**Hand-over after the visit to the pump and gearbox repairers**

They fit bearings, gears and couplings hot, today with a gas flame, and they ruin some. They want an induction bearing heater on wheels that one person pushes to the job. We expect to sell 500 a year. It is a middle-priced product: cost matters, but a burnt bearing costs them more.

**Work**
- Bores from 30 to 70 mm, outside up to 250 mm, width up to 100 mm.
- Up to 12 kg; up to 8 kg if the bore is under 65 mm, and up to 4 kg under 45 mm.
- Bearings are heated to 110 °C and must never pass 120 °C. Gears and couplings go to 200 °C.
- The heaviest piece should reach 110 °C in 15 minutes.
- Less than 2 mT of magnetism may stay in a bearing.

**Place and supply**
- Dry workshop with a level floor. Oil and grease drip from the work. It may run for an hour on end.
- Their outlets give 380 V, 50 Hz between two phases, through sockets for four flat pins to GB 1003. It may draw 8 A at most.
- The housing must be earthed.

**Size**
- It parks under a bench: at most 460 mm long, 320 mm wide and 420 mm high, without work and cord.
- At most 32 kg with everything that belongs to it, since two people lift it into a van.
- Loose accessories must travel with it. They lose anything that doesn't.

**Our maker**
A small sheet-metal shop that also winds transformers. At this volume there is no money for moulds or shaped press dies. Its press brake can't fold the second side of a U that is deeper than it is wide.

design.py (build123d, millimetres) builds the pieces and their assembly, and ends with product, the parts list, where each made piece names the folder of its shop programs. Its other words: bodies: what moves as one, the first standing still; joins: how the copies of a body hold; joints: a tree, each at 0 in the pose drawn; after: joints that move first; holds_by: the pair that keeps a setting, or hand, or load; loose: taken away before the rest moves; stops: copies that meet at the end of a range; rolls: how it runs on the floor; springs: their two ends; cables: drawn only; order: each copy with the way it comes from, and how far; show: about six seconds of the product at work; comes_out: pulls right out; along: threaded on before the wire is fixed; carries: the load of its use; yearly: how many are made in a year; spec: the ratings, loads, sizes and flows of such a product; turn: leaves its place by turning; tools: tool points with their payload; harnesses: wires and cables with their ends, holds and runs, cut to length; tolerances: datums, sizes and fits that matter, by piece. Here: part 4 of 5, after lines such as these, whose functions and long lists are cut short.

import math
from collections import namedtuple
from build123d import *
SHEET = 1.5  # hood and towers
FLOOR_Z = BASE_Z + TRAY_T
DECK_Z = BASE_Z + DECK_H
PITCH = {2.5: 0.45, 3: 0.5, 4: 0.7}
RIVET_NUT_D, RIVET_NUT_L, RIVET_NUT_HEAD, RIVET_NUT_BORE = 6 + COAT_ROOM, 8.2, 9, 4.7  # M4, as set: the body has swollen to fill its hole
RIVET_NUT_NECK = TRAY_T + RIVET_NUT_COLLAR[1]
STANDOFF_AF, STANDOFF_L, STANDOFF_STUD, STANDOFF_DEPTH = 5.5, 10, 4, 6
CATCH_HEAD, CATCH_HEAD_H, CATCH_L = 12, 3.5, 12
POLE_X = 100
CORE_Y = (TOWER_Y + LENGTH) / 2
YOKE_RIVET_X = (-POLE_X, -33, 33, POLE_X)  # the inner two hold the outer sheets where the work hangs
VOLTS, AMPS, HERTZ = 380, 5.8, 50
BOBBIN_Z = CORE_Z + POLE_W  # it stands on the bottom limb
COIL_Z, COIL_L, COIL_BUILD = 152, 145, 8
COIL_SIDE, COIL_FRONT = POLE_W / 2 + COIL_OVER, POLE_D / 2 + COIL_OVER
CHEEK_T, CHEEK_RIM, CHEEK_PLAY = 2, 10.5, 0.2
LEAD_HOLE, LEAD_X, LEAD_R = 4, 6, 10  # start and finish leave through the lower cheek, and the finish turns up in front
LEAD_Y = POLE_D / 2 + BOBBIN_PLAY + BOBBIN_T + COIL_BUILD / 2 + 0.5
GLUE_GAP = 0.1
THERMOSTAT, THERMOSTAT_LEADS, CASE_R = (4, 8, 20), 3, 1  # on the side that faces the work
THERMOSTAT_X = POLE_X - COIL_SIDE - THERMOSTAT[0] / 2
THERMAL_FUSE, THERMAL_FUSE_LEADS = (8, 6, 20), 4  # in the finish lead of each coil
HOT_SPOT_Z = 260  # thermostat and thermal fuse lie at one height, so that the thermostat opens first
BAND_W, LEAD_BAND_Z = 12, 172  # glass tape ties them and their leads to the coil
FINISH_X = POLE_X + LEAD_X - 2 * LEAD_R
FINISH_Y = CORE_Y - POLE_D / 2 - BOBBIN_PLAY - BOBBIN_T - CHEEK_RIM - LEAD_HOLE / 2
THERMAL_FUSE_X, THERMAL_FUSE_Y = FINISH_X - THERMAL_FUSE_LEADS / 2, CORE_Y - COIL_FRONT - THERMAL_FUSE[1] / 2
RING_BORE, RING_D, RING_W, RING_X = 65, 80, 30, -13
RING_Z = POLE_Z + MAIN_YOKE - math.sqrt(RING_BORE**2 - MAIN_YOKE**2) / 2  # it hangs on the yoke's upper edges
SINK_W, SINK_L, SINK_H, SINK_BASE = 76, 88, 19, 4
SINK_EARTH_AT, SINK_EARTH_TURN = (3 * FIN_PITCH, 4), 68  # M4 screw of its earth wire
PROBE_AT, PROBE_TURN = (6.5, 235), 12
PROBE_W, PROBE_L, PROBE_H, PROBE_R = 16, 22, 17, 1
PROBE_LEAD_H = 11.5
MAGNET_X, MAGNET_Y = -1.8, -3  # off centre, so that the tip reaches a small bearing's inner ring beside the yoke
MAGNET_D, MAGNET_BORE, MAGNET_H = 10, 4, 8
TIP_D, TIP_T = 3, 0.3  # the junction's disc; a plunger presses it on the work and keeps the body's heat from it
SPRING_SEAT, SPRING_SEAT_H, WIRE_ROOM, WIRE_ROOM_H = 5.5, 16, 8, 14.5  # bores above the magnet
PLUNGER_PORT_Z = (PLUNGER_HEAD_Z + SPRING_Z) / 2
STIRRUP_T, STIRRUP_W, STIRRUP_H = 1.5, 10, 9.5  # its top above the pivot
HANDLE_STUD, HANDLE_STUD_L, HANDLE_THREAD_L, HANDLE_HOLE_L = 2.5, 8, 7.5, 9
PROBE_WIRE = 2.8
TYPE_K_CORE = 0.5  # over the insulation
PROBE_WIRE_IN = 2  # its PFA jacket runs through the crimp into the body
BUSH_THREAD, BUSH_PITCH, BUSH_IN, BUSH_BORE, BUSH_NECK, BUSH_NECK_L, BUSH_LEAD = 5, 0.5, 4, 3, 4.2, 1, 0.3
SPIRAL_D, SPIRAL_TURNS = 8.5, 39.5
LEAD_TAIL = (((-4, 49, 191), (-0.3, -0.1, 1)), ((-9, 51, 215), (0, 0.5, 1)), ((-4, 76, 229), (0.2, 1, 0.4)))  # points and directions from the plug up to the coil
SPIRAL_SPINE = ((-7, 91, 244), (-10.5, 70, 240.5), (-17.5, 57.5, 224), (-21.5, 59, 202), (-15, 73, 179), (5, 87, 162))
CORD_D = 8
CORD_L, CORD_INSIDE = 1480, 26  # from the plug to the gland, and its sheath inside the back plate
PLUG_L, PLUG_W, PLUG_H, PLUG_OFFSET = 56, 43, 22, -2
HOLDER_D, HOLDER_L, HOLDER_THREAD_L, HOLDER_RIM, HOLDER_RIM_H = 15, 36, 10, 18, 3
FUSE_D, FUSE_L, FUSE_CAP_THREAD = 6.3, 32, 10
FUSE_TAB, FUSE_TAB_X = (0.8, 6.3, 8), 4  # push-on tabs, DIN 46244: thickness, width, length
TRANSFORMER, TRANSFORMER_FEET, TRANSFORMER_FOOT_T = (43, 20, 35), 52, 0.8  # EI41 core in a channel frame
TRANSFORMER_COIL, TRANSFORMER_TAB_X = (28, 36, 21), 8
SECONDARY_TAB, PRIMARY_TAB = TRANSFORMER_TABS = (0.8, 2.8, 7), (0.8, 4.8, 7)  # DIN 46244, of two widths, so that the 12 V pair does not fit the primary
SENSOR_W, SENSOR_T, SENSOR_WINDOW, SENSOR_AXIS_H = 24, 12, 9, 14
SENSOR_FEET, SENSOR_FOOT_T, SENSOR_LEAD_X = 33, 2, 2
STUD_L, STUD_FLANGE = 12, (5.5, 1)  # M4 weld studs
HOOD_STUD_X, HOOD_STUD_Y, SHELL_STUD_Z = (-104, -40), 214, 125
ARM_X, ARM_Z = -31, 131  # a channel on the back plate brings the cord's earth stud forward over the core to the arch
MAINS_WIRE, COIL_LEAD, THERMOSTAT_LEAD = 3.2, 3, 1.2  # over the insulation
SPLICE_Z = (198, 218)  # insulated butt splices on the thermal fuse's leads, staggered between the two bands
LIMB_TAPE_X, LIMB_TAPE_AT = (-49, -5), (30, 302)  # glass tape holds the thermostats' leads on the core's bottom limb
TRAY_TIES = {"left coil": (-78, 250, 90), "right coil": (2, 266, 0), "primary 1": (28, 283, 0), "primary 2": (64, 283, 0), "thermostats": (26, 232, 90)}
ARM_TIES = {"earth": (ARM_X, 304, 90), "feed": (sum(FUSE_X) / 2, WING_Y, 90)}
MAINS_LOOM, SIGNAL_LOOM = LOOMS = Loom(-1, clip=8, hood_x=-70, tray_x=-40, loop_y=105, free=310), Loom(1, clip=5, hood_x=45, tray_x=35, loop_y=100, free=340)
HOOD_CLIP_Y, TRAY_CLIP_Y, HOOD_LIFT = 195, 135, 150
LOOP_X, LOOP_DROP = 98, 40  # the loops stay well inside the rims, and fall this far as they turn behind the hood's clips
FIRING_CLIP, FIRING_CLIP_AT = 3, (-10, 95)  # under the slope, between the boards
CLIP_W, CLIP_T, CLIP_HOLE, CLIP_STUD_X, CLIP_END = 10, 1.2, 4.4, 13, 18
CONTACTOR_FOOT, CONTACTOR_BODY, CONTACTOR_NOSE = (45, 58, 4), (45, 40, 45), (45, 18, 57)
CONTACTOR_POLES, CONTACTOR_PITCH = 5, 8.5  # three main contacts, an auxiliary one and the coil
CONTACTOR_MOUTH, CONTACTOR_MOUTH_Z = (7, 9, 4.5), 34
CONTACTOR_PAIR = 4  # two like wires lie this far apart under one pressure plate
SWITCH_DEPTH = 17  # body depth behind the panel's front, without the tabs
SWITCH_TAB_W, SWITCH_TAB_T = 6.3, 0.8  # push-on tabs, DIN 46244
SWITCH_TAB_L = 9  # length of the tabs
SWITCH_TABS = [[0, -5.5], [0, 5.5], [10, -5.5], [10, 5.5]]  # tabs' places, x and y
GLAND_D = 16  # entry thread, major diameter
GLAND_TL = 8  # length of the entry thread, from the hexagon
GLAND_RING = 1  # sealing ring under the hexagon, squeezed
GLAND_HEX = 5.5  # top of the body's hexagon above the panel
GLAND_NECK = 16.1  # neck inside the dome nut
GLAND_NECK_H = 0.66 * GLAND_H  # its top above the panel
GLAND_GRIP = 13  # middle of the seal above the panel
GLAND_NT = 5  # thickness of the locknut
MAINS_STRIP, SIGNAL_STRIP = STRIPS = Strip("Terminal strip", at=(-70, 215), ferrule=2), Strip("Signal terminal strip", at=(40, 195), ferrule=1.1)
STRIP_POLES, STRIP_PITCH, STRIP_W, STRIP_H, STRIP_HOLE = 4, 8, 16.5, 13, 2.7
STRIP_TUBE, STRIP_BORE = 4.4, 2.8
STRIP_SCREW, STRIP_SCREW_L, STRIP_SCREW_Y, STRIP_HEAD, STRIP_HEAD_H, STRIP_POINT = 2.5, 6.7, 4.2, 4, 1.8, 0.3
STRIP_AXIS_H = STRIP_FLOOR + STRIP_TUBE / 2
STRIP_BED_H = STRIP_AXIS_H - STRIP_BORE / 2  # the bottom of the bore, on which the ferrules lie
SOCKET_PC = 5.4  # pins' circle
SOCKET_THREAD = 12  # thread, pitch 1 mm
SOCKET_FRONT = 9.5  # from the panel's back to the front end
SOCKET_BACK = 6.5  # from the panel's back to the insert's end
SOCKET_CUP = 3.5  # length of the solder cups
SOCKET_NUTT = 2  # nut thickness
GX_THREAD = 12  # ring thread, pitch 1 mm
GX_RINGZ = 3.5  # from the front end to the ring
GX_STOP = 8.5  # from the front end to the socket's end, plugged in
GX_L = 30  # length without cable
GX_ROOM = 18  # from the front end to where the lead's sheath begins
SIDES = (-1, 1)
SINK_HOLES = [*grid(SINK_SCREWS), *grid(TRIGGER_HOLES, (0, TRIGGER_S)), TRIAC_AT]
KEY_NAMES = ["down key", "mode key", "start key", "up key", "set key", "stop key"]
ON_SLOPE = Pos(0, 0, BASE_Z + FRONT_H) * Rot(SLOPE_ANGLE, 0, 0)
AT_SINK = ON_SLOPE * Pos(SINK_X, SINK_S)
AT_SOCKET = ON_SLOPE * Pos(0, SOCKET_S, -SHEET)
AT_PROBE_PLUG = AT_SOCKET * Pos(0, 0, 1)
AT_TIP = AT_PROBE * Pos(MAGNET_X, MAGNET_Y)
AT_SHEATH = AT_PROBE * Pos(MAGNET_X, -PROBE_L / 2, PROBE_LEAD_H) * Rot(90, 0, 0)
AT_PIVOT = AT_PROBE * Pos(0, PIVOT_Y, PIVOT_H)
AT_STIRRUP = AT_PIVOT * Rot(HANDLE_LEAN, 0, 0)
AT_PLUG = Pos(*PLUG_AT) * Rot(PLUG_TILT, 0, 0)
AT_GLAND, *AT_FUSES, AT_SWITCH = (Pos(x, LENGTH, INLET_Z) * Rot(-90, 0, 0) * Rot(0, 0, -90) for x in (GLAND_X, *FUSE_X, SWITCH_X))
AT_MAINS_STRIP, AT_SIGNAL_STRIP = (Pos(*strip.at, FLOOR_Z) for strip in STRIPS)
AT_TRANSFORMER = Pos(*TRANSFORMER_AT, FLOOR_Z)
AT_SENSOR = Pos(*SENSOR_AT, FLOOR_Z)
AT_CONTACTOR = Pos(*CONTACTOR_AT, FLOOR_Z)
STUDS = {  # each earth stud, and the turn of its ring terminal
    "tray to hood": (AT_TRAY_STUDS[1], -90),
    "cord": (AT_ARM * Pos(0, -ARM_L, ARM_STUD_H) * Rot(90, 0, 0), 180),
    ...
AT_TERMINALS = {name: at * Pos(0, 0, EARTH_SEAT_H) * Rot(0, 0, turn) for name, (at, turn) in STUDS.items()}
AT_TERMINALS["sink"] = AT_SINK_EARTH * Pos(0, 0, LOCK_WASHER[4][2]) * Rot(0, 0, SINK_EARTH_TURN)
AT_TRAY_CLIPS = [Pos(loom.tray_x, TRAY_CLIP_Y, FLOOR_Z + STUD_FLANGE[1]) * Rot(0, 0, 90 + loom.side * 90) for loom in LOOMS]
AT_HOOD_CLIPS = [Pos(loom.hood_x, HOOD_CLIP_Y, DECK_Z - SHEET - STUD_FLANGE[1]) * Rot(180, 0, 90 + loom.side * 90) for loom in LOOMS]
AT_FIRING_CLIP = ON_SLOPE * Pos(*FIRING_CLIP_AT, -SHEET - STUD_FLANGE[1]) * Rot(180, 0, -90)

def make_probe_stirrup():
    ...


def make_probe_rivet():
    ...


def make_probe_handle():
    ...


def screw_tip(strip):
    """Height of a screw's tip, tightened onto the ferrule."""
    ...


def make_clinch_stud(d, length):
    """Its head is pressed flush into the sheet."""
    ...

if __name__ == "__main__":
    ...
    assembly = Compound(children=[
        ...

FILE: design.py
        AT_PIVOT * Rot(0, 90, 0) * make_probe_rivet(),  # Probe rivet-1
        AT_STIRRUP * make_probe_stirrup(),  # Probe stirrup-1
        AT_STIRRUP * Pos(0, 0, STIRRUP_H - STIRRUP_T) * make_clinch_stud(HANDLE_STUD, HANDLE_STUD_L),  # Handle stud-1
        AT_STIRRUP * Pos(0, 0, STIRRUP_H) * make_probe_handle(),  # Probe handle-1
    ])


def point(at, x=0, y=0, z=0):
    """A point of a module, in the product's coordinates."""
    return list((at * Pos(x, y, z)).position)


def way(at, x=0, y=0, z=0):
    """A direction of a module, in the product's coordinates."""
    return list(((at * Pos(x, y, z)).position - at.position).normalized())


def copies(name, first, last):
    return [f"{name}-{k}" for k in range(first, last + 1)]


def made(name, material, finish, **more):
    return {name: {"folder": name.lower().replace(" ", "_").replace("-", "_"), "material": material, "finish": finish, **more}}


def bought(sold_as, material, finish, grams, **more):
    return {"bought": sold_as, "material": material, "finish": finish, "grams": grams, **more}


def strip_pieces(strip):
    places = [(x, y) for x, y, _ in (at.position for at in GridLocations(STRIP_PITCH, 2 * STRIP_SCREW_Y, STRIP_POLES, 2))]
    holes = [tapped(STRIP_SCREW, (*p, STRIP_AXIS_H + STRIP_TUBE / 2), (*p, STRIP_AXIS_H)) for p in places]
    shanks = [{**tapped(STRIP_SCREW, (*p, screw_tip(strip) + STRIP_SCREW_L - STRIP_HEAD_H), (*p, screw_tip(strip))), "male": True} for p in places]
    return {f"{strip.name} housing": bought(STRIP, "pa6", "white plastic", 3.5), f"{strip.name} tubes": bought(STRIP, "brass", "brass", 3.8, threads=holes),
            f"{strip.name} screws": bought(STRIP, "zinc steel", "zinc steel", 2.5, threads=shanks)}


def thread(male, d, pitch, start, end):
    """A thread along the piece's z."""
    return {"male": male, "d": d, "pitch": pitch, "from": [0, 0, start], "to": [0, 0, end]}


def tapped(d, start, end, pitch=None):
    return {"male": False, "d": d, "pitch": pitch or PITCH[d], "from": list(start), "to": list(end)}


def put(names, source=None, travel=30, **more):
    return {"put": [names] if isinstance(names, str) else names, **({"from": list(source), "travel": travel} if source else {}), **more}


def cable(d, finish, *stations):
    """Stations are a point and a direction, and the body if it is not the frame."""
    return {"d": d, "finish": finish, "through": [[body[0] if body else "frame", list(at), list(Vector(along).normalized())] for at, along, *body in stations]}


def earth_studs(*names):
    return [f"Earth stud-{list(STUDS).index(name) + 1}" for name in names]


def earth_joint(stud, travel=30):
    """The steps that nut a wire to its stud."""
    k = list(STUDS).index(stud) + 1
    stack = (f"Earth washer-{k}", f"Small lock washer-{k}", f"Earth nut-{k}")
    return [put(names, way(AT_TERMINALS[stud], z=1), travel) for names in stack]


def coiled_lead():
    """The probe's two-core type K lead: out of its plug, up the tail and round its spine, four stations a turn."""
    spine, count, across, turns = Edge.make_spline([Vector(p) for p in SPIRAL_SPINE]), round(4 * SPIRAL_TURNS), Vector(RIGHT), []
    lead = spine.length / SPIRAL_TURNS / (math.pi * SPIRAL_D)
    for k in range(count + 1):
        along, angle = spine.tangent_at(k / count), k * math.pi / 2
        across = (across - along * across.dot(along)).normalized()
        out = across * math.cos(angle) + along.cross(across) * math.sin(angle)
        turns.append((spine.position_at(k / count) + out * (SPIRAL_D / 2), along.cross(out) + along * lead))
    return [*[(point(AT_PROBE_PLUG, z=z), OUTWARD) for z in (GX_ROOM - 1, GX_L)], *LEAD_TAIL, *turns]


def probe_core(side):
    """A core of that lead: out of its jacket, round the plunger's head, in at the port and down to the disc."""
    wide, apart = (WIRE_ROOM - TYPE_K_CORE) / 2 - GLUE_GAP, side * TYPE_K_CORE / 2
    bend = wide / 2
    return [(point(AT_SHEATH, apart, 0, -PROBE_WIRE_IN), way(AT_TIP, y=1), "probe"), (point(AT_SHEATH, side * PROBE_WIRE / 3, 0, -BUSH_IN), way(AT_TIP, side * 0.5, 1), "probe"),
            (point(AT_TIP, side * 0.9 * wide, -0.4 * wide, PLUNGER_PORT_Z), way(AT_TIP, y=1), "probe"), (point(AT_TIP, side * bend, 0, PLUNGER_PORT_Z), way(AT_TIP, x=-side), "probe tip"),
            *[(point(AT_TIP, apart, 0, z), BELOW, "probe tip") for z in (PLUNGER_PORT_Z - bend, TIP_T)]]


GREY = "#aab4bf paint"
YELLOW = "#ffe600 plastic"
TYPE_K = (("PROBE_N", "red"), ("PROBE_P", "yellow"))  # net and colour on pins 1 and 2
TYPE_K_COLOURS = [f"{colour} plastic" for _, colour in TYPE_K]
CORE_STEEL = "electrical steel M270-35A"
TOWER_STEEL = "stainless steel 304"
OUTWARD, INWARD = way(ON_SLOPE, z=1), way(ON_SLOPE, z=-1)
ABOVE, BELOW, LEFT, RIGHT, FRONT, BEHIND = (0, 0, 1), (0, 0, -1), (-1, 0, 0), (1, 0, 0), (0, -1, 0), (0, 1, 0)
CORD_START = AT_PLUG * Pos(PLUG_OFFSET - PLUG_L / 2, 0, -PLUG_H / 2)  # where it leaves the cord grip
CORD_END = AT_GLAND * Pos(0, 0, -CORD_INSIDE)
CORD_Z = CORD_D / 2  # on the floor
CORD_WAY = [[-180, 10, 17], [-211, 57, 5], [-179, 168, CORD_Z], [-123, 283, 11], [-110, 291, CORD_Z], [-93, 252, CORD_Z],  # from the plug back under the tray,
            [-176, 199, CORD_Z], [-202, 103, CORD_Z], [-214, 77, 5], [-209, 81, 15], [-187, 135, 36], [-156, 200, 45],  # forward again in a loop,
            [-124, 332, 5], [-74, 421, CORD_Z], [-83, 535, CORD_Z], [-28, 491, 88]]  # and past the left wheel up to the gland
PROBE_GRIP = Vector(0, -22, 40)  # the hand turns the probe about this point, measured from its sole
PROBE_REACH = Vector(RING_X - PROBE_AT[0], CORE_Y - RING_D / 2 - PROBE_GRIP.Z - PROBE_AT[1], RING_Z + PROBE_GRIP.Y - MAGNET_Y - DECK_Z) - PROBE_GRIP  # from the deck to the front of the workpiece
PROBE_LIFT = 0.75 * PROBE_REACH.length
CATCH_OUT, HANDLE_SWING = 18 * 360, (-10, 130)
YOKE_LIFT, RING_OFF = 60, 140
LUGS = ("Hood lug-1", "Tray rib-1", "Hood lug-2", "Tray rib-2")  # in the order of the hood screws
TRAY_STUDS, HOOD_STUDS = earth_studs("tray to hood", "tray to core", "tray to shell"), earth_studs("hood", "hood to sink")
TRAY_FITTED, HOOD_FITTED, HOOD_ASIDE = "Contactor screw-1", "Board screw-5", "Earth nut-1"  # the steps after which tray and hood are wired, and the two are connected
PRIMARY_AMPS, SECONDARY_AMPS, CONTACTOR_AMPS, SENSOR_AMPS, FIRING_AMPS = 0.02, 0.4, 0.15, 0.006, 0.009
SWIVEL = "swivel castor, top plate 64 x 46, 2 inch nylon wheel, 50 kg"
WHEEL = "2 inch nylon wheel, 21 wide, with steel bush 8 x 24 for an M6 axle, 50 kg"
HINGE = "butt hinge 30 x 22 x 0.9, steel, 2 rivets a leaf"
GLAND = "nylon cable gland M16 x 1.5 with locknut, cable 4.5 to 10 mm"
HOLDER = "panel fuse holder for 6.3 x 32, 500 V 16 A, tabs 6.3"
SWITCH = "rectangular rocker switch 32 x 25, cut-out 30.2 x 22.2, 2-pole, 400 V 10 A, sealed front"
MAINS_PLUG = "rewirable earthed mains plug with cord grip, four flat pins, 440 V 25 A"
STRIP = "pillar terminal strip with chamfered screws, 4 poles, 2.5 mm2, 450 V, 24 A"
TACT = "tactile switch 6 x 6 x 13, through-hole, 1.6 N"
SOCKET = "GX12-2 panel socket with nut, 125 V, 5 A"
GX = "GX12-2 plug, short body with cable clamp, 125 V, 5 A"


# ---- Wiring: all that the 10 A fuses guard is 1.5 mm2 for 600 V


def mains(net, start, end, colour, *amps):
    return [net, start, end, f"1.5 mm2 600 V {colour}", *amps]


def wire_end(on, by, out, *places, **more):
    """One terminal, or several side by side, which count from 1."""
    middle = sum(map(Vector, places), Vector()) / len(places)
    return {"on": on, "by": by, "at": list(middle), "out": list(out), **({"pins": {str(k): list(p) for k, p in enumerate(places, 1)}} if places[1:] else {}), **more}


def on_strip(strip, side, *poles, **more):
    """Ferrules in a strip, from the front (-1) or from behind (1)."""
    mouths = [point(Pos(*strip.at, FLOOR_Z), (pole - (STRIP_POLES + 1) / 2) * STRIP_PITCH, side * STRIP_W / 2, STRIP_BED_H + strip.ferrule / 2) for pole in poles]
    return wire_end(f"{strip.name} housing-1", "ferrule", (0, side, 0), *mouths, **more)


def on_contactor(side, *poles, across=0, **more):
    """Ferrules under the pressure plates, from the front (-1) or from behind (1); two like ones lie left (-1) and right (1) of a screw."""
    beside = across * CONTACTOR_PAIR / 2
    mouths = [point(AT_CONTACTOR, (pole - (CONTACTOR_POLES + 1) / 2) * CONTACTOR_PITCH + beside, side * CONTACTOR_BODY[1] / 2, CONTACTOR_MOUTH_Z) for pole in poles]
    return wire_end("Contactor-1", "ferrule", (0, side, 0), *mouths, **more)


def on_switch(*tabs):
    """Insulated push-ons: tabs 0 and 1 are switched, 2 and 3 take the supply."""
    return wire_end("Mains switch housing-1", f"spade {SWITCH_TAB_W}", FRONT, *[point(AT_SWITCH, *SWITCH_TABS[k], -SWITCH_DEPTH - SWITCH_TAB_L) for k in tabs], row=RIGHT)


def on_fuse(k, side):
    """An insulated push-on on the inlet (1) or the outlet (-1) of a holder."""
    return wire_end(f"Fuse holder-{k}", f"spade {FUSE_TAB[1]}", FRONT, point(AT_FUSES[k - 1], side * FUSE_TAB_X, 0, -HOLDER_L - FUSE_TAB[2]), row=RIGHT)


def on_transformer(side, tab, **more):
    """Insulated push-ons on the secondary in front (-1) or the primary behind (1)."""
    tips = [point(AT_TRANSFORMER, s * TRANSFORMER_TAB_X, side * (TRANSFORMER_COIL[1] / 2 + tab[2]), TRANSFORMER[2] / 2) for s in SIDES]
    return wire_end("Control transformer-1", f"spade {tab[1]}", (0, side, 0), *tips, row=RIGHT, **more)


def on_stud(name):
    """A ring terminal, which goes on after the washer that seats it."""
    on, seat = ("Earth screw-1", "Small lock washer-24") if name == "sink" else (f"Earth {part}-{list(STUDS).index(name) + 1}" for part in ("stud", "washer"))
    return wire_end(on, "ring M4", way(AT_TERMINALS[name], x=1), point(AT_TERMINALS[name]), row=way(AT_TERMINALS[name], z=1), after=seat)


def splice(at, along, mates):
    """One half of a butt splice, crimped once the wire lies in place."""
    return {"by": "splice", "at": at, "along": along, "mates": mates, "fitted_in_place": True}


def tie(name, bundle, **more):
    copy, z, (x, y, heading) = ("Earth arm-1", ARM_Z + SHEET, ARM_TIES[name]) if name in ARM_TIES else ("Base tray-1", FLOOR_Z, TRAY_TIES[name])
    return {"tie": copy, "at": [x, y, z + bundle / 2], "along": way(Rot(0, 0, heading), x=1), **more}


def clip(copy, at, bore):
    return {"by": copy, "at": point(at, z=CLIP_T + bore / 2), "along": way(at, y=1), "after": copy}


def twisted(*via):
    return {"via": list(via), "cover": "twisted"}


def dressed(*via):
    return {"via": list(via), "dressed": True}


def mains_cord():
    """The gland grips the sheath, and the earth core has the most slack. It ends in two push-ons and a ring, and is changed with only the hood off."""
    cores = (("L1", "brown", AMPS), ("L2", "black", AMPS), ("PE", "green-yellow"))
    return {"name": "Mains cord", "after": "Mains switch housing-1",
            "ends": {"plug": wire_end("Mains plug pins-1", "screw", LEFT, point(CORD_START), drawn="Mains plug-1", after="Mains plug-1", fitted_in_place=True),
                     "sheath": {"by": "strip", "at": point(CORD_END), "along": FRONT}, "switch": on_switch(2, 3), "earth": on_stud("cord")},
            "holds": {"gland": {"by": "Cable gland seal-1", "at": point(AT_GLAND, z=GLAND_GRIP), "along": FRONT}, "arm": tie("earth", MAINS_WIRE)},
            "runs": [["plug", CORD_L, *CORD_WAY, "gland", GLAND_GRIP + CORD_INSIDE, "sheath"],
                     {"via": ["sheath", 130, [-38, 316, 164], [-2, 296, 170], [32, 308, 167], "switch"], "cover": "white sleeve"},  # of glass braid, under the warm saddle
                     ["sheath", 48, "arm"], dressed("arm", 130, [-32, 292, 136], [-46, 277, 138], [-47, 244, 135], [-72, 244, 138], [-72, 264, 142], "earth")],
            "cables": [{"kind": "3x1.5 mains cord H05V2V2-F black", "d": CORD_D, "from": "plug", "to": "sheath", "cores": [[net, str(k), str(k), *core] for k, (net, *core) in enumerate(cores, 1)]}],
            "wires": [mains(net, f"sheath.{k}", to, *core) for k, (to, (net, *core)) in enumerate(zip(("switch.1", "switch.2", "earth.1"), cores), 1)]}


def inlet_wires():
    """Two links from the switch to the fuses, and the pair from there to the contactor, which is sleeved and tied to the arm so that no pull reaches its push-ons."""
    links = [{"name": f"{net} fuse link", "after": "Mains switch housing-1", "ends": {"switch": on_switch(tab), "fuse": on_fuse(fuse, 1)},
              "runs": [["switch", free, bend, "fuse"]], "wires": [mains(f"{net}_SWITCHED", "switch.1", "fuse.1", colour, AMPS)]}
             for net, colour, tab, fuse, free, bend in (("L1", "brown", 0, 2, 60, [20, 297, 157]), ("L2", "black", 1, 1, 105, [13, 286, 159]))]
    feed = {"name": "Contactor feed", "after": "Mains switch housing-1",
            "ends": {"L1": on_fuse(2, -1), "L2": on_fuse(1, -1), "contactor": on_contactor(1, 1, 2, across=-1, after="Tower screw-5")},
            "holds": {"wing": tie("feed", 2 * MAINS_WIRE)},
            "runs": [["L1", 38, "wing"], ["L2", 38, "wing"], {"via": ["wing", 65, [-16, 258, 122], "contactor"], "cover": "sleeve"}],
            "wires": [mains("L1_FUSED", "L1.1", "contactor.2", "brown", AMPS), mains("L2_FUSED", "L2.1", "contactor.1", "black", AMPS)]}
    return [*links, feed]


def primary_pair():
    return {"name": "Transformer feed", "after": TRAY_FITTED,
            "ends": {"contactor": on_contactor(1, 1, 2, across=1), "primary": on_transformer(1, PRIMARY_TAB)},
            "holds": {f"tie{k}": tie(f"primary {k}", 2 * MAINS_WIRE) for k in (1, 2)},
            "runs": [{"via": ["contactor", 85, [-10, 268, 90], "tie1", 36, "tie2", 58, [85, 272, 82], "primary"], "cover": "sleeve"}],
            "wires": [mains("L1_FUSED", "contactor.2", "primary.1", "brown", PRIMARY_AMPS), mains("L2_FUSED", "contactor.1", "primary.2", "black", PRIMARY_AMPS)]}

def coil_leads(leg):
    """Start and finish leave through the lower cheek. The finish turns up to the thermal fuse, which is spliced into it, and goes on with the start to the strip; the right start passes the current transformer."""
    k, side, start_net, poles, (down, start_down, to_strip) = (1, "Left", "LOAD", (1, 2), (113, 98, 22)) if leg < 0 else (2, "Right", "PHASE", (4, 3), (142, 149, 86))
    finish_way, start_way = ([[-76, 274, 125], [-74, 268, 92]], [[-88, 283, 126], [-81, 270, 90]]) if leg < 0 else (
        [[76, 276, 126], [50, 274, 92]], [[89, 283, 126], [77, 263, 95], *[point(AT_SENSOR, -s * SENSOR_T / 2, 0, SENSOR_AXIS_H) for s in SIDES]])
    inner, outer = (leg * (THERMAL_FUSE_X + s * THERMAL_FUSE_LEADS / 2) for s in SIDES)
    banded_y, fuse_z, finish_net = CORE_Y - COIL_FRONT - COIL_LEAD / 2, HOT_SPOT_Z - THERMAL_FUSE[2] / 2, f"{side.upper()}_FINISH"
    spliced = (("inlet", outer, SPLICE_Z[0], finish_net), ("outlet", inner, SPLICE_Z[1], "MIDDLE"))
    leads = {"name": f"{side} coil leads", "after": f"Thermal fuse-{k}",
             "ends": {**{name: wire_end(f"Primary coil-{k}", "lead", BELOW, (leg * (POLE_X + s * LEAD_X), CORE_Y - LEAD_Y, COIL_Z)) for name, s in zip(("start", "finish"), SIDES)},
                      **{name: splice([x, THERMAL_FUSE_Y, z], BELOW, f"{side} thermal fuse {name}.splice") for name, x, z, _ in spliced},
                      "strip": on_strip(MAINS_STRIP, 1, *poles, after=TRAY_FITTED, fitted_in_place=True)},
             "holds": {**{f"{name}_band": {"by": f"Lead band-{k}", "at": [x, banded_y, LEAD_BAND_Z], "along": BELOW, "after": f"Lead band-{k}"} for name, x, _, _ in spliced},
                       "tie": tie(f"{side.lower()} coil", 2 * COIL_LEAD, after=TRAY_FITTED)},
             "runs": [["finish", 68, [leg * (FINISH_X + LEAD_R), FINISH_Y + 2, COIL_Z - CHEEK_T - 1.5 * LEAD_R], "inlet_band", SPLICE_Z[0] - LEAD_BAND_Z, "inlet"],
                      ["outlet", SPLICE_Z[1] - LEAD_BAND_Z, "outlet_band", down, [inner - leg * 2, FINISH_Y, COIL_Z], *finish_way, "tie"], ["start", start_down, *start_way, "tie"], ["tie", to_strip, "strip"]],
             "wires": [mains(start_net, "start.1", "strip.1", "silicone white", AMPS), mains(finish_net, "finish.1", "inlet.1", "silicone grey", AMPS), mains("MIDDLE", "outlet.1", "strip.2", "silicone grey", AMPS)]}
    return [leads, *[{"name": f"{side} thermal fuse {name}", "after": f"Thermal fuse-{k}",
                      "ends": {"fuse": wire_end(f"Thermal fuse-{k}", "lead", BELOW, (x, THERMAL_FUSE_Y, fuse_z)), "splice": splice([x, THERMAL_FUSE_Y, z], ABOVE, f"{side} coil leads.{name}")},
                      "runs": [["fuse", fuse_z - z, "splice"]], "wires": [mains(net, "fuse.1", "splice.1", "silicone grey", AMPS)]} for name, x, z, net in spliced]]


def strip_links():
    """One joins the two finishes; the other takes the right coil's start to the contactor."""
    bow = [point(AT_MAINS_STRIP, *p) for p in ((-9, -30, 9), (0, -42, 17), (9, -30, 9))]
    return [{"name": "Coil link", "after": TRAY_FITTED, "ends": {"left": on_strip(MAINS_STRIP, -1, 2), "right": on_strip(MAINS_STRIP, -1, 3)},
             "runs": [["left", 85, *bow, "right"]], "wires": [mains("MIDDLE", "left.1", "right.1", "grey", AMPS)]},
            {"name": "Phase link", "after": TRAY_FITTED, "ends": {"strip": on_strip(MAINS_STRIP, -1, 4), "contactor": on_contactor(-1, 1, across=-1)},
             "runs": [["strip", 70, [-44, 175, 89], "contactor"]], "wires": [mains("PHASE", "strip.1", "contactor.1", "black", AMPS)]}]


def thermostat_leads():
    """In series from the signal strip's pole 2, by its pole 1, to the contactor's coil. They leave the core's window on the side where they entered it, and cross high over the mains wires."""
    legs, on_limb, down = (("left", 1, -1), ("right", 2, 1)), BOBBIN_Z + THERMOSTAT_LEAD, HOT_SPOT_Z - THERMOSTAT[2] / 2 - LEAD_BAND_Z
    return {"name": "Thermostat leads", "after": "Pole collar-1",
            "ends": {**{name: wire_end(f"Thermostat-{k}", "lead", BELOW, *[(leg * THERMOSTAT_X, CORE_Y + s * THERMOSTAT_LEADS / 2, HOT_SPOT_Z - THERMOSTAT[2] / 2) for s in SIDES]) for name, k, leg in legs},
                     "strip": on_strip(SIGNAL_STRIP, 1, 1, 2, after=TRAY_FITTED), "link": on_strip(SIGNAL_STRIP, -1, 1, after=TRAY_FITTED), "coil": on_contactor(1, 5, after=TRAY_FITTED)},
            "holds": {**{f"{name}_band": {"by": f"Lead band-{k}", "at": [leg * (POLE_X - COIL_SIDE - THERMOSTAT_LEAD), CORE_Y, LEAD_BAND_Z], "along": BELOW} for name, k, leg in legs},
                      **{f"tape{k}": {"by": "tape", "on": "U-core-1", "at": [x, CORE_Y, on_limb], "along": RIGHT} for k, x in enumerate(LIMB_TAPE_X, 1)},
                      "tape3": {"by": "tape", "on": "U-core-1", "at": [*LIMB_TAPE_AT, on_limb + 0.2], "along": FRONT}, "tie": tie("thermostats", 2 * THERMOSTAT_LEAD, after=TRAY_FITTED)},
            "runs": [twisted("left", down, "left_band", 57, [-62, CORE_Y, COIL_Z], "tape1", LIMB_TAPE_X[1] - LIMB_TAPE_X[0], "tape2", 46, [22, 317, on_limb], "tape3"), twisted("right", down, "right_band", 78, [58, 322, COIL_Z], [36, 320, 131], "tape3"),
                     twisted("tape3", 98, [28, 270, 119], [26, 250, 90], "tie"), ["tape3", 73, [16, 268, 118], "coil"], ["tie", 26, "strip"], ["tie", 78, [18, 200, 73], [16, 180, 73], [22, 172, 73], "link"]],
            "wires": [[net, start, end, "AWG22 PTFE 600 V red", CONTACTOR_AMPS]
                      for net, start, end in (("+12V", "left.1", "strip.2"), ("LEFT_COOL", "left.2", "strip.1"), ("LEFT_COOL", "right.1", "link.1"), ("BOTH_COOL", "right.2", "coil.1"))]}


def sensor_leads():
    return {"name": "Current transformer leads", "after": TRAY_FITTED,
            "ends": {"sensor": wire_end("Current transformer-1", "lead", FRONT, *[point(AT_SENSOR, s * SENSOR_LEAD_X, -SENSOR_W / 2, SENSOR_AXIS_H) for s in SIDES]), "strip": on_strip(SIGNAL_STRIP, 1, 3, 4)},
            "runs": [twisted("sensor", 42, "strip")],
            "wires": [["BURDEN", "sensor.1", "strip.1", "AWG22 violet", SENSOR_AMPS], ["BIAS", "sensor.2", "strip.2", "AWG22 white", SENSOR_AMPS]]}


def earth_links():
    """Each has a ring at both ends."""
    links = (("Core earth", "core", "tray to core", 118, [[-76, 288, 124], [-78, 286, 90], [-94, 268, 75], [-96, 245, 75]]), ("Shell earth", "shell", "tray to shell", 69, [[-118, 268, 96], [-124, 245, 75]]),
             ("Heat sink earth", "sink", "hood to sink", 85, [point(AT_SINK, 10, 29, -5.5), point(AT_SINK, 12, 50, -6), [HOOD_STUD_X[1], HOOD_CLIP_Y - CLIP_W, 177]]))
    return [{"name": name, "after": on_stud(first)["after"], "ends": {"first": on_stud(first), "second": on_stud(second)},
             "runs": [dressed("first", free, *bends, "second")], "wires": [mains("PE", "first.1", "second.1", "green-yellow")]} for name, first, second, free, bends in links]


def loom_clips(name, loom):
    k = LOOMS.index(loom)
    return {"hood_clip": clip(f"{name} wire clip-2", AT_HOOD_CLIPS[k], loom.clip), "tray_clip": clip(f"{name} wire clip-1", AT_TRAY_CLIPS[k], loom.clip)}


def service_loop(loom):
    """In braid: back out of the hood's clip, forward and down to the floor, round a loop and back through the tray's clip, so that the hood can be set aside with its wires on."""
    outer, inner, low = loom.side * LOOP_X, loom.tray_x, FLOOR_Z + loom.clip
    high, turn, loop = DECK_Z - loom.clip, math.hypot(outer - loom.hood_x, LOOP_DROP) / 2, abs(outer - inner) / 2
    bends = [[(outer + loom.hood_x) / 2, HOOD_CLIP_Y + CLIP_W / 2 + turn, high - LOOP_DROP / 2], [outer, HOOD_CLIP_Y, high - LOOP_DROP],
             [outer, loom.loop_y + CLIP_W, low + CLIP_W], [(outer + inner) / 2, loom.loop_y - loop, low], [inner, loom.loop_y, low]]
    return {"via": ["hood_clip", loom.free, *bends, "tray_clip"], "cover": "braid"}


def mains_loom():
    """Soldered into the trigger board before that goes onto the heat sink; the hood's clip takes the pull off the joints."""
    return {"name": "Mains loom", "after": "Trigger board-1",
            "ends": {**{name: {"board": "Trigger board-1", "ref": f"J{k}", "out": INWARD} for k, name in enumerate(("live", "load", "phase"), 1)}, "hood": on_stud("hood"), "tray": on_stud("tray to hood"),
                     "pole1": on_contactor(-1, 1, across=1, after=HOOD_ASIDE), "pole2": on_contactor(-1, 2, after=HOOD_ASIDE), "strip": on_strip(MAINS_STRIP, -1, 1, after=HOOD_ASIDE)},
            "holds": loom_clips("Mains", MAINS_LOOM),
            "runs": [["load", 110, [-86, 146, 130], "hood_clip"], ["live", 98, [-74, 156, 134], "hood_clip"], ["phase", 82, [-74, 159, 142], "hood_clip"], ["hood", 75, [-87, 172, 172], "hood_clip"],
                     service_loop(MAINS_LOOM),
                     ["tray_clip", 68, [-33, 163, 90], "pole1"], ["tray_clip", 70, [-28, 161, 89], "pole2"], ["tray_clip", 98, [-62, 156, 74], [-84, 178, 73], "strip"], ["tray_clip", 120, [-70, 153, 73], [-104, 174, 73], "tray"]],
            "wires": [mains("LIVE", "pole2.1", "live.1", "brown", AMPS), mains("LOAD", "load.1", "strip.1", "white", AMPS), mains("PHASE", "pole1.1", "phase.1", "black"), mains("PE", "tray.1", "hood.1", "green-yellow")]}


def signal_loom():
    """Three twisted pairs: the 12 V supply, the contactor's coil and the current transformer."""
    return {"name": "Signal loom", "after": HOOD_FITTED,
            "ends": {"supply": {"board": "Control board-1", "ref": "J1"}, "sensor": {"board": "Control board-1", "ref": "J3"},
                     "secondary": on_transformer(-1, SECONDARY_TAB, after=HOOD_ASIDE), "coil": on_contactor(-1, 5, after=HOOD_ASIDE), "strip": on_strip(SIGNAL_STRIP, -1, 2, 3, 4, after=HOOD_ASIDE)},
            "holds": loom_clips("Signal", SIGNAL_LOOM),
            "runs": [twisted("supply", 145, [68, 108, 112], [56, 155, 140], "hood_clip"), twisted("sensor", 115, [41, 136, 123], "hood_clip"), service_loop(SIGNAL_LOOM),
                     twisted("tray_clip", 75, [64, 153, 80], "secondary"), ["tray_clip", 50, [40, 158, 79], "strip"], ["tray_clip", 73, [21, 162, 90], "coil"]],
            "wires": [*[[f"AC{k}", f"secondary.{k}", f"supply.{k}", "AWG22 orange", SECONDARY_AMPS] for k in (1, 2)],
                      ["+12V", "sensor.1", "strip.1", "AWG22 red", CONTACTOR_AMPS], ["COIL", "sensor.2", "coil.1", "AWG22 grey", CONTACTOR_AMPS],
                      ["BURDEN", "sensor.3", "strip.2", "AWG22 violet", SENSOR_AMPS], ["BIAS", "sensor.4", "strip.3", "AWG22 white", SENSOR_AMPS]]}


def firing_pair():
    """Its clip keeps it from the mains parts, even unplugged."""
    either = "wired pin to pin, so either plug may go to either board"
    return {"name": "Firing pair", "after": HOOD_FITTED,
            "ends": {"control": {"board": "Control board-1", "ref": "J2", "keyed": either}, "trigger": {"board": "Trigger board-1", "ref": "J4", "keyed": either}},
            "holds": {"clip": clip("Firing wire clip-1", AT_FIRING_CLIP, FIRING_CLIP)},
            "runs": [twisted("control", 70, point(ON_SLOPE, 26, 99, -33), "clip", 88, point(ON_SLOPE, -62, 84, -33), "trigger")],
            "wires": [["OPTO>FIRE", "control.1", "trigger.1", "AWG24 red", FIRING_AMPS], ["RETURN", "control.2", "trigger.2", "AWG24 black", FIRING_AMPS]]}


def thermocouple_pair():
    """Type K wire all the way to the amplifier; it is soldered to the socket's cups and sleeved before the socket goes in."""
    cups = [point(AT_SOCKET, s * SOCKET_PC / 2, 0, -SOCKET_BACK - SOCKET_CUP) for s in SIDES]
    return {"name": "Thermocouple pair", "after": "Probe socket nut-1",
            "ends": {"socket": wire_end("Probe socket pins-1", "solder", INWARD, *cups), "board": {"board": "Control board-1", "ref": "J4"}},
            "runs": [twisted("socket", 80, point(ON_SLOPE, 24, 73, -40), "board")],
            "wires": [[net, f"socket.{k}", f"board.{k}", f"AWG24 PTFE type K {colour}"] for k, (net, colour) in enumerate(TYPE_K, 1)]}


product = {
    "name": "Wheeled induction bearing heater",
    "yearly": 500,
    "pieces": {
        **made("Base tray", "steel DC01", GREY),
        **made("Hood lug", "steel DC01", GREY),
        **made("Tray rib", "steel DC01", GREY),
        **made("Store channel", "steel DC01", GREY),
        **made("Store end", "steel DC01", GREY),
        **made("Store guide", "steel DC01", GREY),
        **made("Door lug", "steel DC01", GREY),
        **made("Door stop", "steel DC01", GREY),
        **made("Store door", "steel DC01", GREY),
        **made("Tower front", TOWER_STEEL, GREY),
        **made("Tower back", TOWER_STEEL, GREY),
        **made("Left pole cover", TOWER_STEEL, GREY),
        **made("Right pole cover", TOWER_STEEL, GREY),
        **made("Saddle", TOWER_STEEL, GREY),
        **made("Inner wall", TOWER_STEEL, GREY),
        **made("Seam insulator", "G10 laminate", GREY),
        **made("Seam seal", "silicone", "#aab4bf plastic"),
        **made("Strap bow", TOWER_STEEL, GREY),
        **made("Strap bracket", TOWER_STEEL, GREY),
        "Yoke strap": bought("woven aramid strap 20 x 1.5, with a sewn loop and two stainless D-rings", "aramid", "#d8b54a plastic", 15),
        "Strap sleeve": bought("stainless spacer sleeve 4.3 x 6 x 22", "stainless steel 304", "stainless steel", 2.4),
        **made("Pole seal", "silicone", "#aab4bf plastic"),
        **made("Collar seal", "silicone", "#aab4bf plastic"),
        **made("Hood seal", "silicone", "#aab4bf plastic"),
        **made("Earth arm", TOWER_STEEL, GREY),
        **made("Hood top", "steel DC01", GREY),
        **made("Hood side", "steel DC01", GREY),
        **made("Warning label", "polyester film", "#f5e614 plastic"),
        **made("Data label", "polyester film", "white plastic"),
        **made("U-core", CORE_STEEL, "steel"),
        **made("Pole rivet", "stainless steel 304", "stainless steel", set=True),
        **made("Core clamp", "mild steel S235", "zinc steel"),
        **made("Core pad", "G10 laminate", "#b9bd6a plastic"),
        **made("Clamp liner", "G10 laminate", "#b9bd6a plastic"),
        **made("Core earth tab", TOWER_STEEL, "stainless steel"),
        **made("Bolt sleeve", "filament-wound GRP", "#b9bd6a plastic"),
        **made("Bobbin tube", "insulation winding", "#b9bd6a plastic"),
        **made("Bobbin cheek", "G10 laminate", "#b9bd6a plastic"),
        **made("Bobbin wedge", "G10 laminate", "#b9bd6a plastic"),
        **made("Pole collar", "G10 laminate", GREY),
        **made("Primary coil", "copper winding", "copper"),
        **made("Coil wrap", "insulation winding", "#e6dcb8 plastic"),
        **made("Cut-out band", "insulation winding", "#f0ead2 plastic"),
        **made("Lead band", "insulation winding", "#f0ead2 plastic"),
        **made("Main yoke", CORE_STEEL, "black paint"),
        **made("Medium yoke", CORE_STEEL, "black paint"),
        **made("Small yoke", CORE_STEEL, "black paint"),
        **made("Yoke rivet", "stainless steel 304", "blackened steel", set=True),
        **made("Medium yoke rivet", "stainless steel 304", "blackened steel", set=True),
        **made("Small yoke rivet", "stainless steel 304", "blackened steel", set=True),
        **made("Heat sink", "aluminium 6063-T6", "black anodised", threads=[tapped(d, (*p, 0), (*p, SINK_BASE)) for d, points in ((3, SINK_HOLES), (4, [SINK_EARTH_AT])) for p in points]),
        **made("Panel plate", "acrylic", "white plastic"),
        **made("Panel film", "polyester film", "#222b3d plastic"),
        **made("Display window", "acrylic", "#b8243c plastic"),
        **made("Control board", "FR4", "green plastic"),
        **made("Trigger board", "FR4", "green plastic"),
        **made("Probe body", "aluminium 6061-T6", "white paint", threads=[
            tapped(3, (MAGNET_X, -PROBE_L / 2, MAGNET_H / 2), (MAGNET_X, MAGNET_Y - MAGNET_D / 2, MAGNET_H / 2)),
            tapped(3, (PROBE_W / 2, MAGNET_Y, MAGNET_H / 2), (MAGNET_X + MAGNET_D / 2, MAGNET_Y, MAGNET_H / 2)),
            tapped(BUSH_THREAD, (MAGNET_X, -PROBE_L / 2, PROBE_LEAD_H), (MAGNET_X, BUSH_IN - PROBE_L / 2, PROBE_LEAD_H), BUSH_PITCH)]),
        **made("Lead bush", "stainless steel 304", "stainless steel", set=True, threads=[thread(True, BUSH_THREAD, BUSH_PITCH, -BUSH_NECK_L, -BUSH_IN)]),
        **made("Probe stirrup", "steel DC01", "black paint"),
        **made("Probe handle", "PEEK", "black plastic", threads=[tapped(HANDLE_STUD, (0, 0, 0), (0, 0, HANDLE_THREAD_L))]),
        **made("Probe rivet", "stainless steel 304", "blackened steel", set=True),
        **made("Probe plunger", "polyimide", "#8a5a1e plastic"),
        **made("Probe spring", "stainless steel 304", "stainless steel"),
        "Sample ring": bought("steel sleeve 65 x 80 x 30, a workpiece", "steel", "zinc steel", 350, prop=True),
        "Swivel castor plate": bought(SWIVEL, "zinc steel", "zinc steel", 65),
        "Swivel castor fork": bought(SWIVEL, "zinc steel", "zinc steel", 80),
        "Swivel castor wheel": bought(SWIVEL, "pa6", "white plastic", 35),
        "Fixed castor bracket": bought("fixed castor fork 40 x 28, two holes, for a 2 inch wheel on an M6 axle, 50 kg", "zinc steel", "zinc steel", 57),
        "Fixed castor wheel": bought(WHEEL, "pa6", "white plastic", 35),
        "Axle bush": bought(WHEEL, "zinc steel", "zinc steel", 3.8),
        "Hinge fixed leaf": bought(HINGE, "zinc steel", "zinc steel", 3.7),
        "Hinge moving leaf": bought(HINGE, "zinc steel", "zinc steel", 2.7),
        "Door screw": bought("knurled thumb screw M4 x 12, low, head 12 x 3.5", "zinc steel", "zinc steel", 3.8, threads=[thread(True, 4, PITCH[4], 0, -CATCH_L)]),
        "Thermostat": bought("bimetal thermal cut-out 130 C, normally closed, 250 V 5 A, insulated case", "pbt", "white plastic", 3),
        "Thermal fuse": bought("thermal fuse 152 C, 500 V 15 A, insulated case", "ceramic", "grey plastic", 2),
        "Cable gland body": bought(GLAND, "pa6", "black plastic", 3.3, threads=[thread(True, GLAND_D, 1.5, GLAND_RING, GLAND_RING - GLAND_TL), thread(True, GLAND_NECK, 1.5, GLAND_HEX, GLAND_NECK_H)]),
        "Cable gland seal": bought(GLAND, "rubber", "black", 1),
        "Cable gland dome nut": bought(GLAND, "pa6", "black plastic", 2.1, threads=[thread(False, GLAND_NECK, 1.5, GLAND_HEX + 1, GLAND_NECK_H)]),
        "Cable gland locknut": bought(GLAND, "pa6", "black plastic", 1.3, threads=[thread(False, GLAND_D, 1.5, -SHEET, -SHEET - GLAND_NT)]),
        "Fuse holder": bought(HOLDER, "bakelite", "black plastic", 10, threads=[thread(True, HOLDER_D, 1, 0, -HOLDER_THREAD_L), thread(False, FUSE_CAP_THREAD, 1, HOLDER_RIM_H, -HOLDER_RIM_H)]),
        "Fuse holder nut": bought(HOLDER, "pa6", "black plastic", 0.5, threads=[thread(False, HOLDER_D, 1, 0, HOLDER_RIM_H)]),
        "Fuse cap": bought(HOLDER, "bakelite", "black plastic", 3, threads=[thread(True, FUSE_CAP_THREAD, 1, 0, -5)]),
        "Fuse": bought("ceramic fuse 6.3 x 32, 10 A slow, 500 V", "ceramic", "white", 3),
        "Mains switch housing": bought(SWITCH, "pa66", "black plastic", 11.6),
        "Mains switch rocker": bought(SWITCH, "pa66", "red plastic", 3.9),
        "Mains plug": bought(MAINS_PLUG, "pc", "#eef0fa plastic", 45),
        "Mains plug pins": bought(MAINS_PLUG, "brass", "brass", 13),
        **strip_pieces(MAINS_STRIP),
        **strip_pieces(SIGNAL_STRIP),
        "Control transformer": bought("safety isolating transformer EI41, 380 V to 12 V, 5 VA, with thermal fuse, tabs 4.8 and 2.8", "steel", "zinc steel", 190),
        "Contactor": bought("mini contactor 45 x 58 x 57, 3 poles, 400 V 9 A AC-3, coil 12 V DC 1.8 W with suppressor diode, each clamp for two ferrules of 1.5 mm2", "pa66", "grey plastic", 230),
        "Current transformer": bought("current transformer 30 A, 1000:1, window 9, potted, with feet and two leads", "pbt", "black plastic", 18),
        **{f"{name} wire clip": bought(f"nylon P-clip {bore} mm, 10 wide, M4", "pa6", "black plastic", grams)
           for name, bore, grams in (("Mains", MAINS_LOOM.clip, 0.8), ("Signal", SIGNAL_LOOM.clip, 0.6), ("Firing", FIRING_CLIP, 0.55))},
        **{name: bought("weld stud M4 x 12, ISO 13918 PT, steel 4.8, copper plated", "mild steel S235", "copper plated steel", 1, threads=[thread(True, 4, PITCH[4], 2, STUD_L)]) for name in ("Earth stud", "Clip stud")},
        "Triac": bought("triac BTA41-1200B, 40 A 1200 V, insulated TOP3 case", "epoxy", "black plastic", 4.5),
        "Trigger standoff": bought("brass standoff M3 x 10 with a 4 mm stud", "brass", "brass", 2.1,
                                   threads=[thread(True, 3, PITCH[3], 0, -STANDOFF_STUD), thread(False, 3, PITCH[3], STANDOFF_L, STANDOFF_L - STANDOFF_DEPTH)]),
        "Panel standoff": bought("brass standoff M3 x 10, tapped through", "brass", "brass", 1.8, threads=[thread(False, 3, PITCH[3], 0, STANDOFF_L)]),
        "Tactile switch body": bought(TACT, "pa6", "black plastic", 0.25),
        "Tactile switch button": bought(TACT, "pom", "grey plastic", 0.13),
        "Key cap": bought("square push-on cap 9 x 8.5 with a rim, for a 3.5 stem", "abs", "#e8f0fa plastic", 0.45),
        "Probe socket shell": bought(SOCKET, "zinc alloy, nickel plated", "nickel", 5.2, threads=[thread(True, SOCKET_THREAD, 1, 0, SOCKET_FRONT)]),
        "Probe socket insert": bought(SOCKET, "phenolic", "black plastic", 0.6),
        "Probe socket pins": bought(SOCKET, "brass, silver plated", "brass", 0.2),
        "Probe socket nut": bought(SOCKET, "brass, nickel plated", "nickel", 1, threads=[thread(False, SOCKET_THREAD, 1, SHEET, SHEET + SOCKET_NUTT)]),
        "Probe plug body": bought(GX, "zinc alloy, nickel plated", "nickel", 7),
        "Probe plug ring": bought(GX, "zinc alloy, nickel plated", "nickel", 3, threads=[thread(False, GX_THREAD, 1, GX_RINGZ, GX_STOP + 1.6)]),
        "Probe plug insert": bought(GX, "phenolic", "black plastic", 0.6),
        "Probe plug contacts": bought(GX, "brass, silver plated", "brass", 0.24),
        "Lead sheath": bought("glass-fibre silicone sleeve 3 x 31", "silicone", "white plastic", 0.3),  # a glass braid coated with it
        "Probe magnet": bought("samarium-cobalt ring magnet 10 x 4 x 8, 350 C", "magnet", "nickel", 4.4),
        "Thermocouple tip": bought("type K surface thermocouple, insulated junction on a disc 3 x 0.3, 400 C", "stainless steel 304", "stainless steel", 0.02),
        "Rivet nut": bought("blind rivet nut M4, flat head, sheet 0.5-3, steel", "zinc steel", "zinc steel", 1.4, set=True, threads=[thread(False, 4, PITCH[4], -RIVET_NUT_NECK, -RIVET_NUT_L)]),
        "Core lock washer": bought("spring lock washer M8, DIN 127 B, 8.1 x 14.8 x 2", "zinc steel", "zinc steel", 1.6),
        "Large lock washer": bought("serrated lock washer M6, DIN 6798 A, 6.4 x 11 x 0.7", "spring steel", "zinc steel", 0.3),
        "Small lock washer": bought("serrated lock washer M4, DIN 6798 A, 4.3 x 8 x 0.5", "spring steel", "zinc steel", 0.13),
        "Spring washer": bought("curved spring washer M3, DIN 137 A, 3.2 x 6 x 0.4", "spring steel", "zinc steel", 0.06),
        "Strip spring washer": bought("curved spring washer M2.5, DIN 137 A, 2.8 x 5.5 x 0.3", "spring steel", "zinc steel", 0.04),
        "Insulating washer": bought("glass-epoxy washer 8.4 x 20 x 2", "G10 laminate", "#b9bd6a plastic", 1),
        **{name: {"bought": size} for size, names in {
            "CLINCH M2.5": ["Strip nut"], "CLINCH M3": ["Tray nut"], "CLINCH M4": ["Tower nut", "Contactor nut"], "CLINCH M6": ["Castor nut", "Clamp nut"],
            "ISO4017 M6x10": ["Castor bolt"], "ISO4017 M6x12": ["Clamp bolt"], "ISO4017 M8x75": ["Core bolt"], "ISO4032 M8": ["Core nut"], "ISO4032 M4": ["Earth nut", "Clip nut", "Strap nut"],
            "ISO7089 M8": ["Core washer"], "ISO7089 M6": ["Clamp washer"], "ISO7089 M4": ["Clip washer", "Contactor washer", "Earth washer"], "ISO7089 M3": ["Triac washer", "Panel washer", "Current transformer washer"],
            "ISO7045 M4x6": ["Earth screw"], "ISO7045 M4x8": ["Tower screw"], "ISO7045 M4x10": ["Contactor screw"], "ISO7045 M4x12": ["Hood screw"], "ISO7045 M4x30": ["Strap screw"],
            "ISO7045 M3x6": ["Transformer screw", "Sink screw", "Triac screw", "Board screw"], "ISO7045 M3x8": ["Current transformer screw"], "ISO7045 M3x10": ["Panel screw"],
            "ISO7045 M2.5x12": ["Strip screw", "Signal strip screw"],
            "ISO4026 M3x3": ["Probe set screw"], "RIVET 2.5x3.4": ["Hinge rivet"], "STUD M2.5x8": ["Handle stud"], "ISO7040 M6": ["Axle nut"]}.items() for name in names},
        "Axle bolt": {"bought": "ISO7380 M6x40", "finish": "zinc steel"},
    },
    "bodies": {
        "frame": ["Base tray-1"],
        "yoke": ["Main yoke-1", *copies("Yoke rivet", 1, len(YOKE_RIVET_X))],
        "workpiece": ["Sample ring-1"],
        "probe": ["Probe body-1", "Probe magnet-1", "Probe spring-1", *copies("Probe set screw", 1, 2), "Lead bush-1", "Lead sheath-1", "Probe rivet-1"],
        "probe tip": ["Probe plunger-1", "Thermocouple tip-1"],
        "probe handle": ["Probe stirrup-1", "Handle stud-1", "Probe handle-1"],
        "door": ["Store door-1", "Hinge moving leaf-1", *copies("Hinge rivet", 3, 4)],
        "door screw": ["Door screw-1"],
        "medium yoke": ["Medium yoke-1", *copies("Medium yoke rivet", 1, len(YOKE_RIVET_X))],
        "small yoke": ["Small yoke-1", *copies("Small yoke rivet", 1, len(YOKE_RIVET_X))],
        "fork": ["Swivel castor fork-1"],
        "front wheel": ["Swivel castor wheel-1"],
        "left wheel": ["Fixed castor wheel-1"],
        "right wheel": ["Fixed castor wheel-2"],
        "rocker": ["Mains switch rocker-1"],
        **{name: [f"Tactile switch button-{k}", f"Key cap-{k}"] for k, name in enumerate(KEY_NAMES, 1)},
    },
    "joins": [
        # Lugs and ribs are spot welded to the rims, studs stud welded, the rest TIG welded and dressed; the back plate is not welded to the saddle or the inner wall
        *[[c, "Base tray-1", "weld"] for c in (*LUGS, "Store channel-1", "Door stop-1", *TRAY_STUDS, *copies("Clip stud", 1, 2))],
        *[[c, "Store channel-1", "weld"] for c in ("Store end-1", "Door lug-1", "Store guide-1")],
        *[[c, "Tower front-1", "weld"] for c in ("Left pole cover-1", "Right pole cover-1", "Saddle-1", "Inner wall-1", *earth_studs("shell"))],
        *[[c, "Tower back-1", "weld"] for c in ("Left pole cover-1", "Right pole cover-1", "Earth arm-1")], [*earth_studs("cord"), "Earth arm-1", "weld"],
        ["Saddle-1", "Left pole cover-1", "weld"], ["Inner wall-1", "Right pole cover-1", "weld"], ["Inner wall-1", "Saddle-1", "weld"],
        *[[f"{name}-{k}", f"{side} pole cover-1", "weld"] for name in ("Strap bow", "Strap bracket") for k, side in ((1, "Left"), (2, "Right"))],
        *[[f"Yoke strap-{k}", f"Strap sleeve-{k}", "tie"] for k in (1, 2)],  # by its sewn loop
        *[[c, "Hood top-1", "weld"] for c in (*copies("Hood side", 1, 2), *HOOD_STUDS, *copies("Clip stud", 3, 5))],
        ["Core earth tab-1", "U-core-1", "weld"], [*earth_studs("core"), "Core earth tab-1", "weld"],
        ["Handle stud-1", "Probe stirrup-1", "press"],
        *[[c, "Base tray-1", "press"] for c in (*copies("Castor nut", 1, 8), *copies("Tower nut", 1, 6), *copies("Tray nut", 1, 4), *copies("Strip nut", 1, 4), *copies("Contactor nut", 1, 2))],
        *[[f"Clamp nut-{k}", f"Core clamp-{(k + 1) // 2}", "press"] for k in range(1, 5)],
        *[[f"Rivet nut-{k}", c, "crimp"] for k, c in enumerate((*LUGS, "Door lug-1"), 1)],
        # Epoxy and the coils' varnish
        *[[f"{name}-{k}", f"Bobbin tube-{(k + 1) // 2}", "glue"] for name in ("Bobbin cheek", "Bobbin wedge") for k in range(1, 5)],
        *[[c, "U-core-1", "glue"] for c in copies("Bobbin wedge", 1, 4) + copies("Core pad", 1, 2)],
        *[[f"{a}-{k}", f"{b}-{k}", "glue"] for a, b in (("Primary coil", "Bobbin tube"), ("Coil wrap", "Primary coil"), ("Pole collar", "Bobbin tube")) for k in (1, 2)],
        *[[f"{name}-{k}", f"Coil wrap-{k}", "glue"] for name in ("Thermostat", "Thermal fuse") for k in (1, 2)],  # bedded in heat-conducting adhesive after the coil is baked
        *[[f"{band}-{k}", f"Coil wrap-{k}", "tie"] for band in ("Cut-out band", "Lead band") for k in (1, 2)],  # left unvarnished, and cut to change a fuse
        ["Seam insulator-1", "Tower back-1", "glue"],  # over its whole face
        *[["Seam seal-1", c, "glue"] for c in ("Seam insulator-1", "Saddle-1", "Inner wall-1", "Left pole cover-1", "Right pole cover-1")],
        *[[f"Pole seal-{k}", "U-core-1", "glue"] for k in (1, 2)],  # poles and covers hold the silicone that fills the gaps to the collars
        *[[f"Collar seal-{k}", f"{side} pole cover-1", "glue"] for k, side in ((1, "Left"), (2, "Right"))],
        *[["Hood seal-1", c, "glue"] for c in ("Hood top-1", *copies("Hood side", 1, 2), "Tower front-1")],
        ["Warning label-1", "Hood top-1", "glue"], ["Data label-1", "Hood side-2", "glue"],
        ["Panel film-1", "Panel plate-1", "glue"], ["Display window-1", "Panel plate-1", "glue"],
        ["Thermocouple tip-1", "Probe plunger-1", "glue"],  # silicone adhesive for 300 C
        ["Probe magnet-1", "Probe body-1", "glue"],  # the same, which also locks the lead's bush and the set screws: alone they let go as the body grows hot
        ["Lead sheath-1", "Lead bush-1", "crimp"],
        ["Mains switch housing-1", "Tower back-1", "snap"],
        ["Probe socket insert-1", "Probe socket shell-1", "press"], ["Probe socket pins-1", "Probe socket insert-1", "press"],
        ["Triac-1", "Trigger board-1", "solder"],
        *[[c, "Control board-1", "solder"] for c in copies("Tactile switch body", 1, 6)],
        *[[f"Key cap-{k}", f"Tactile switch button-{k}", "press"] for k in range(1, 7)],
    ],
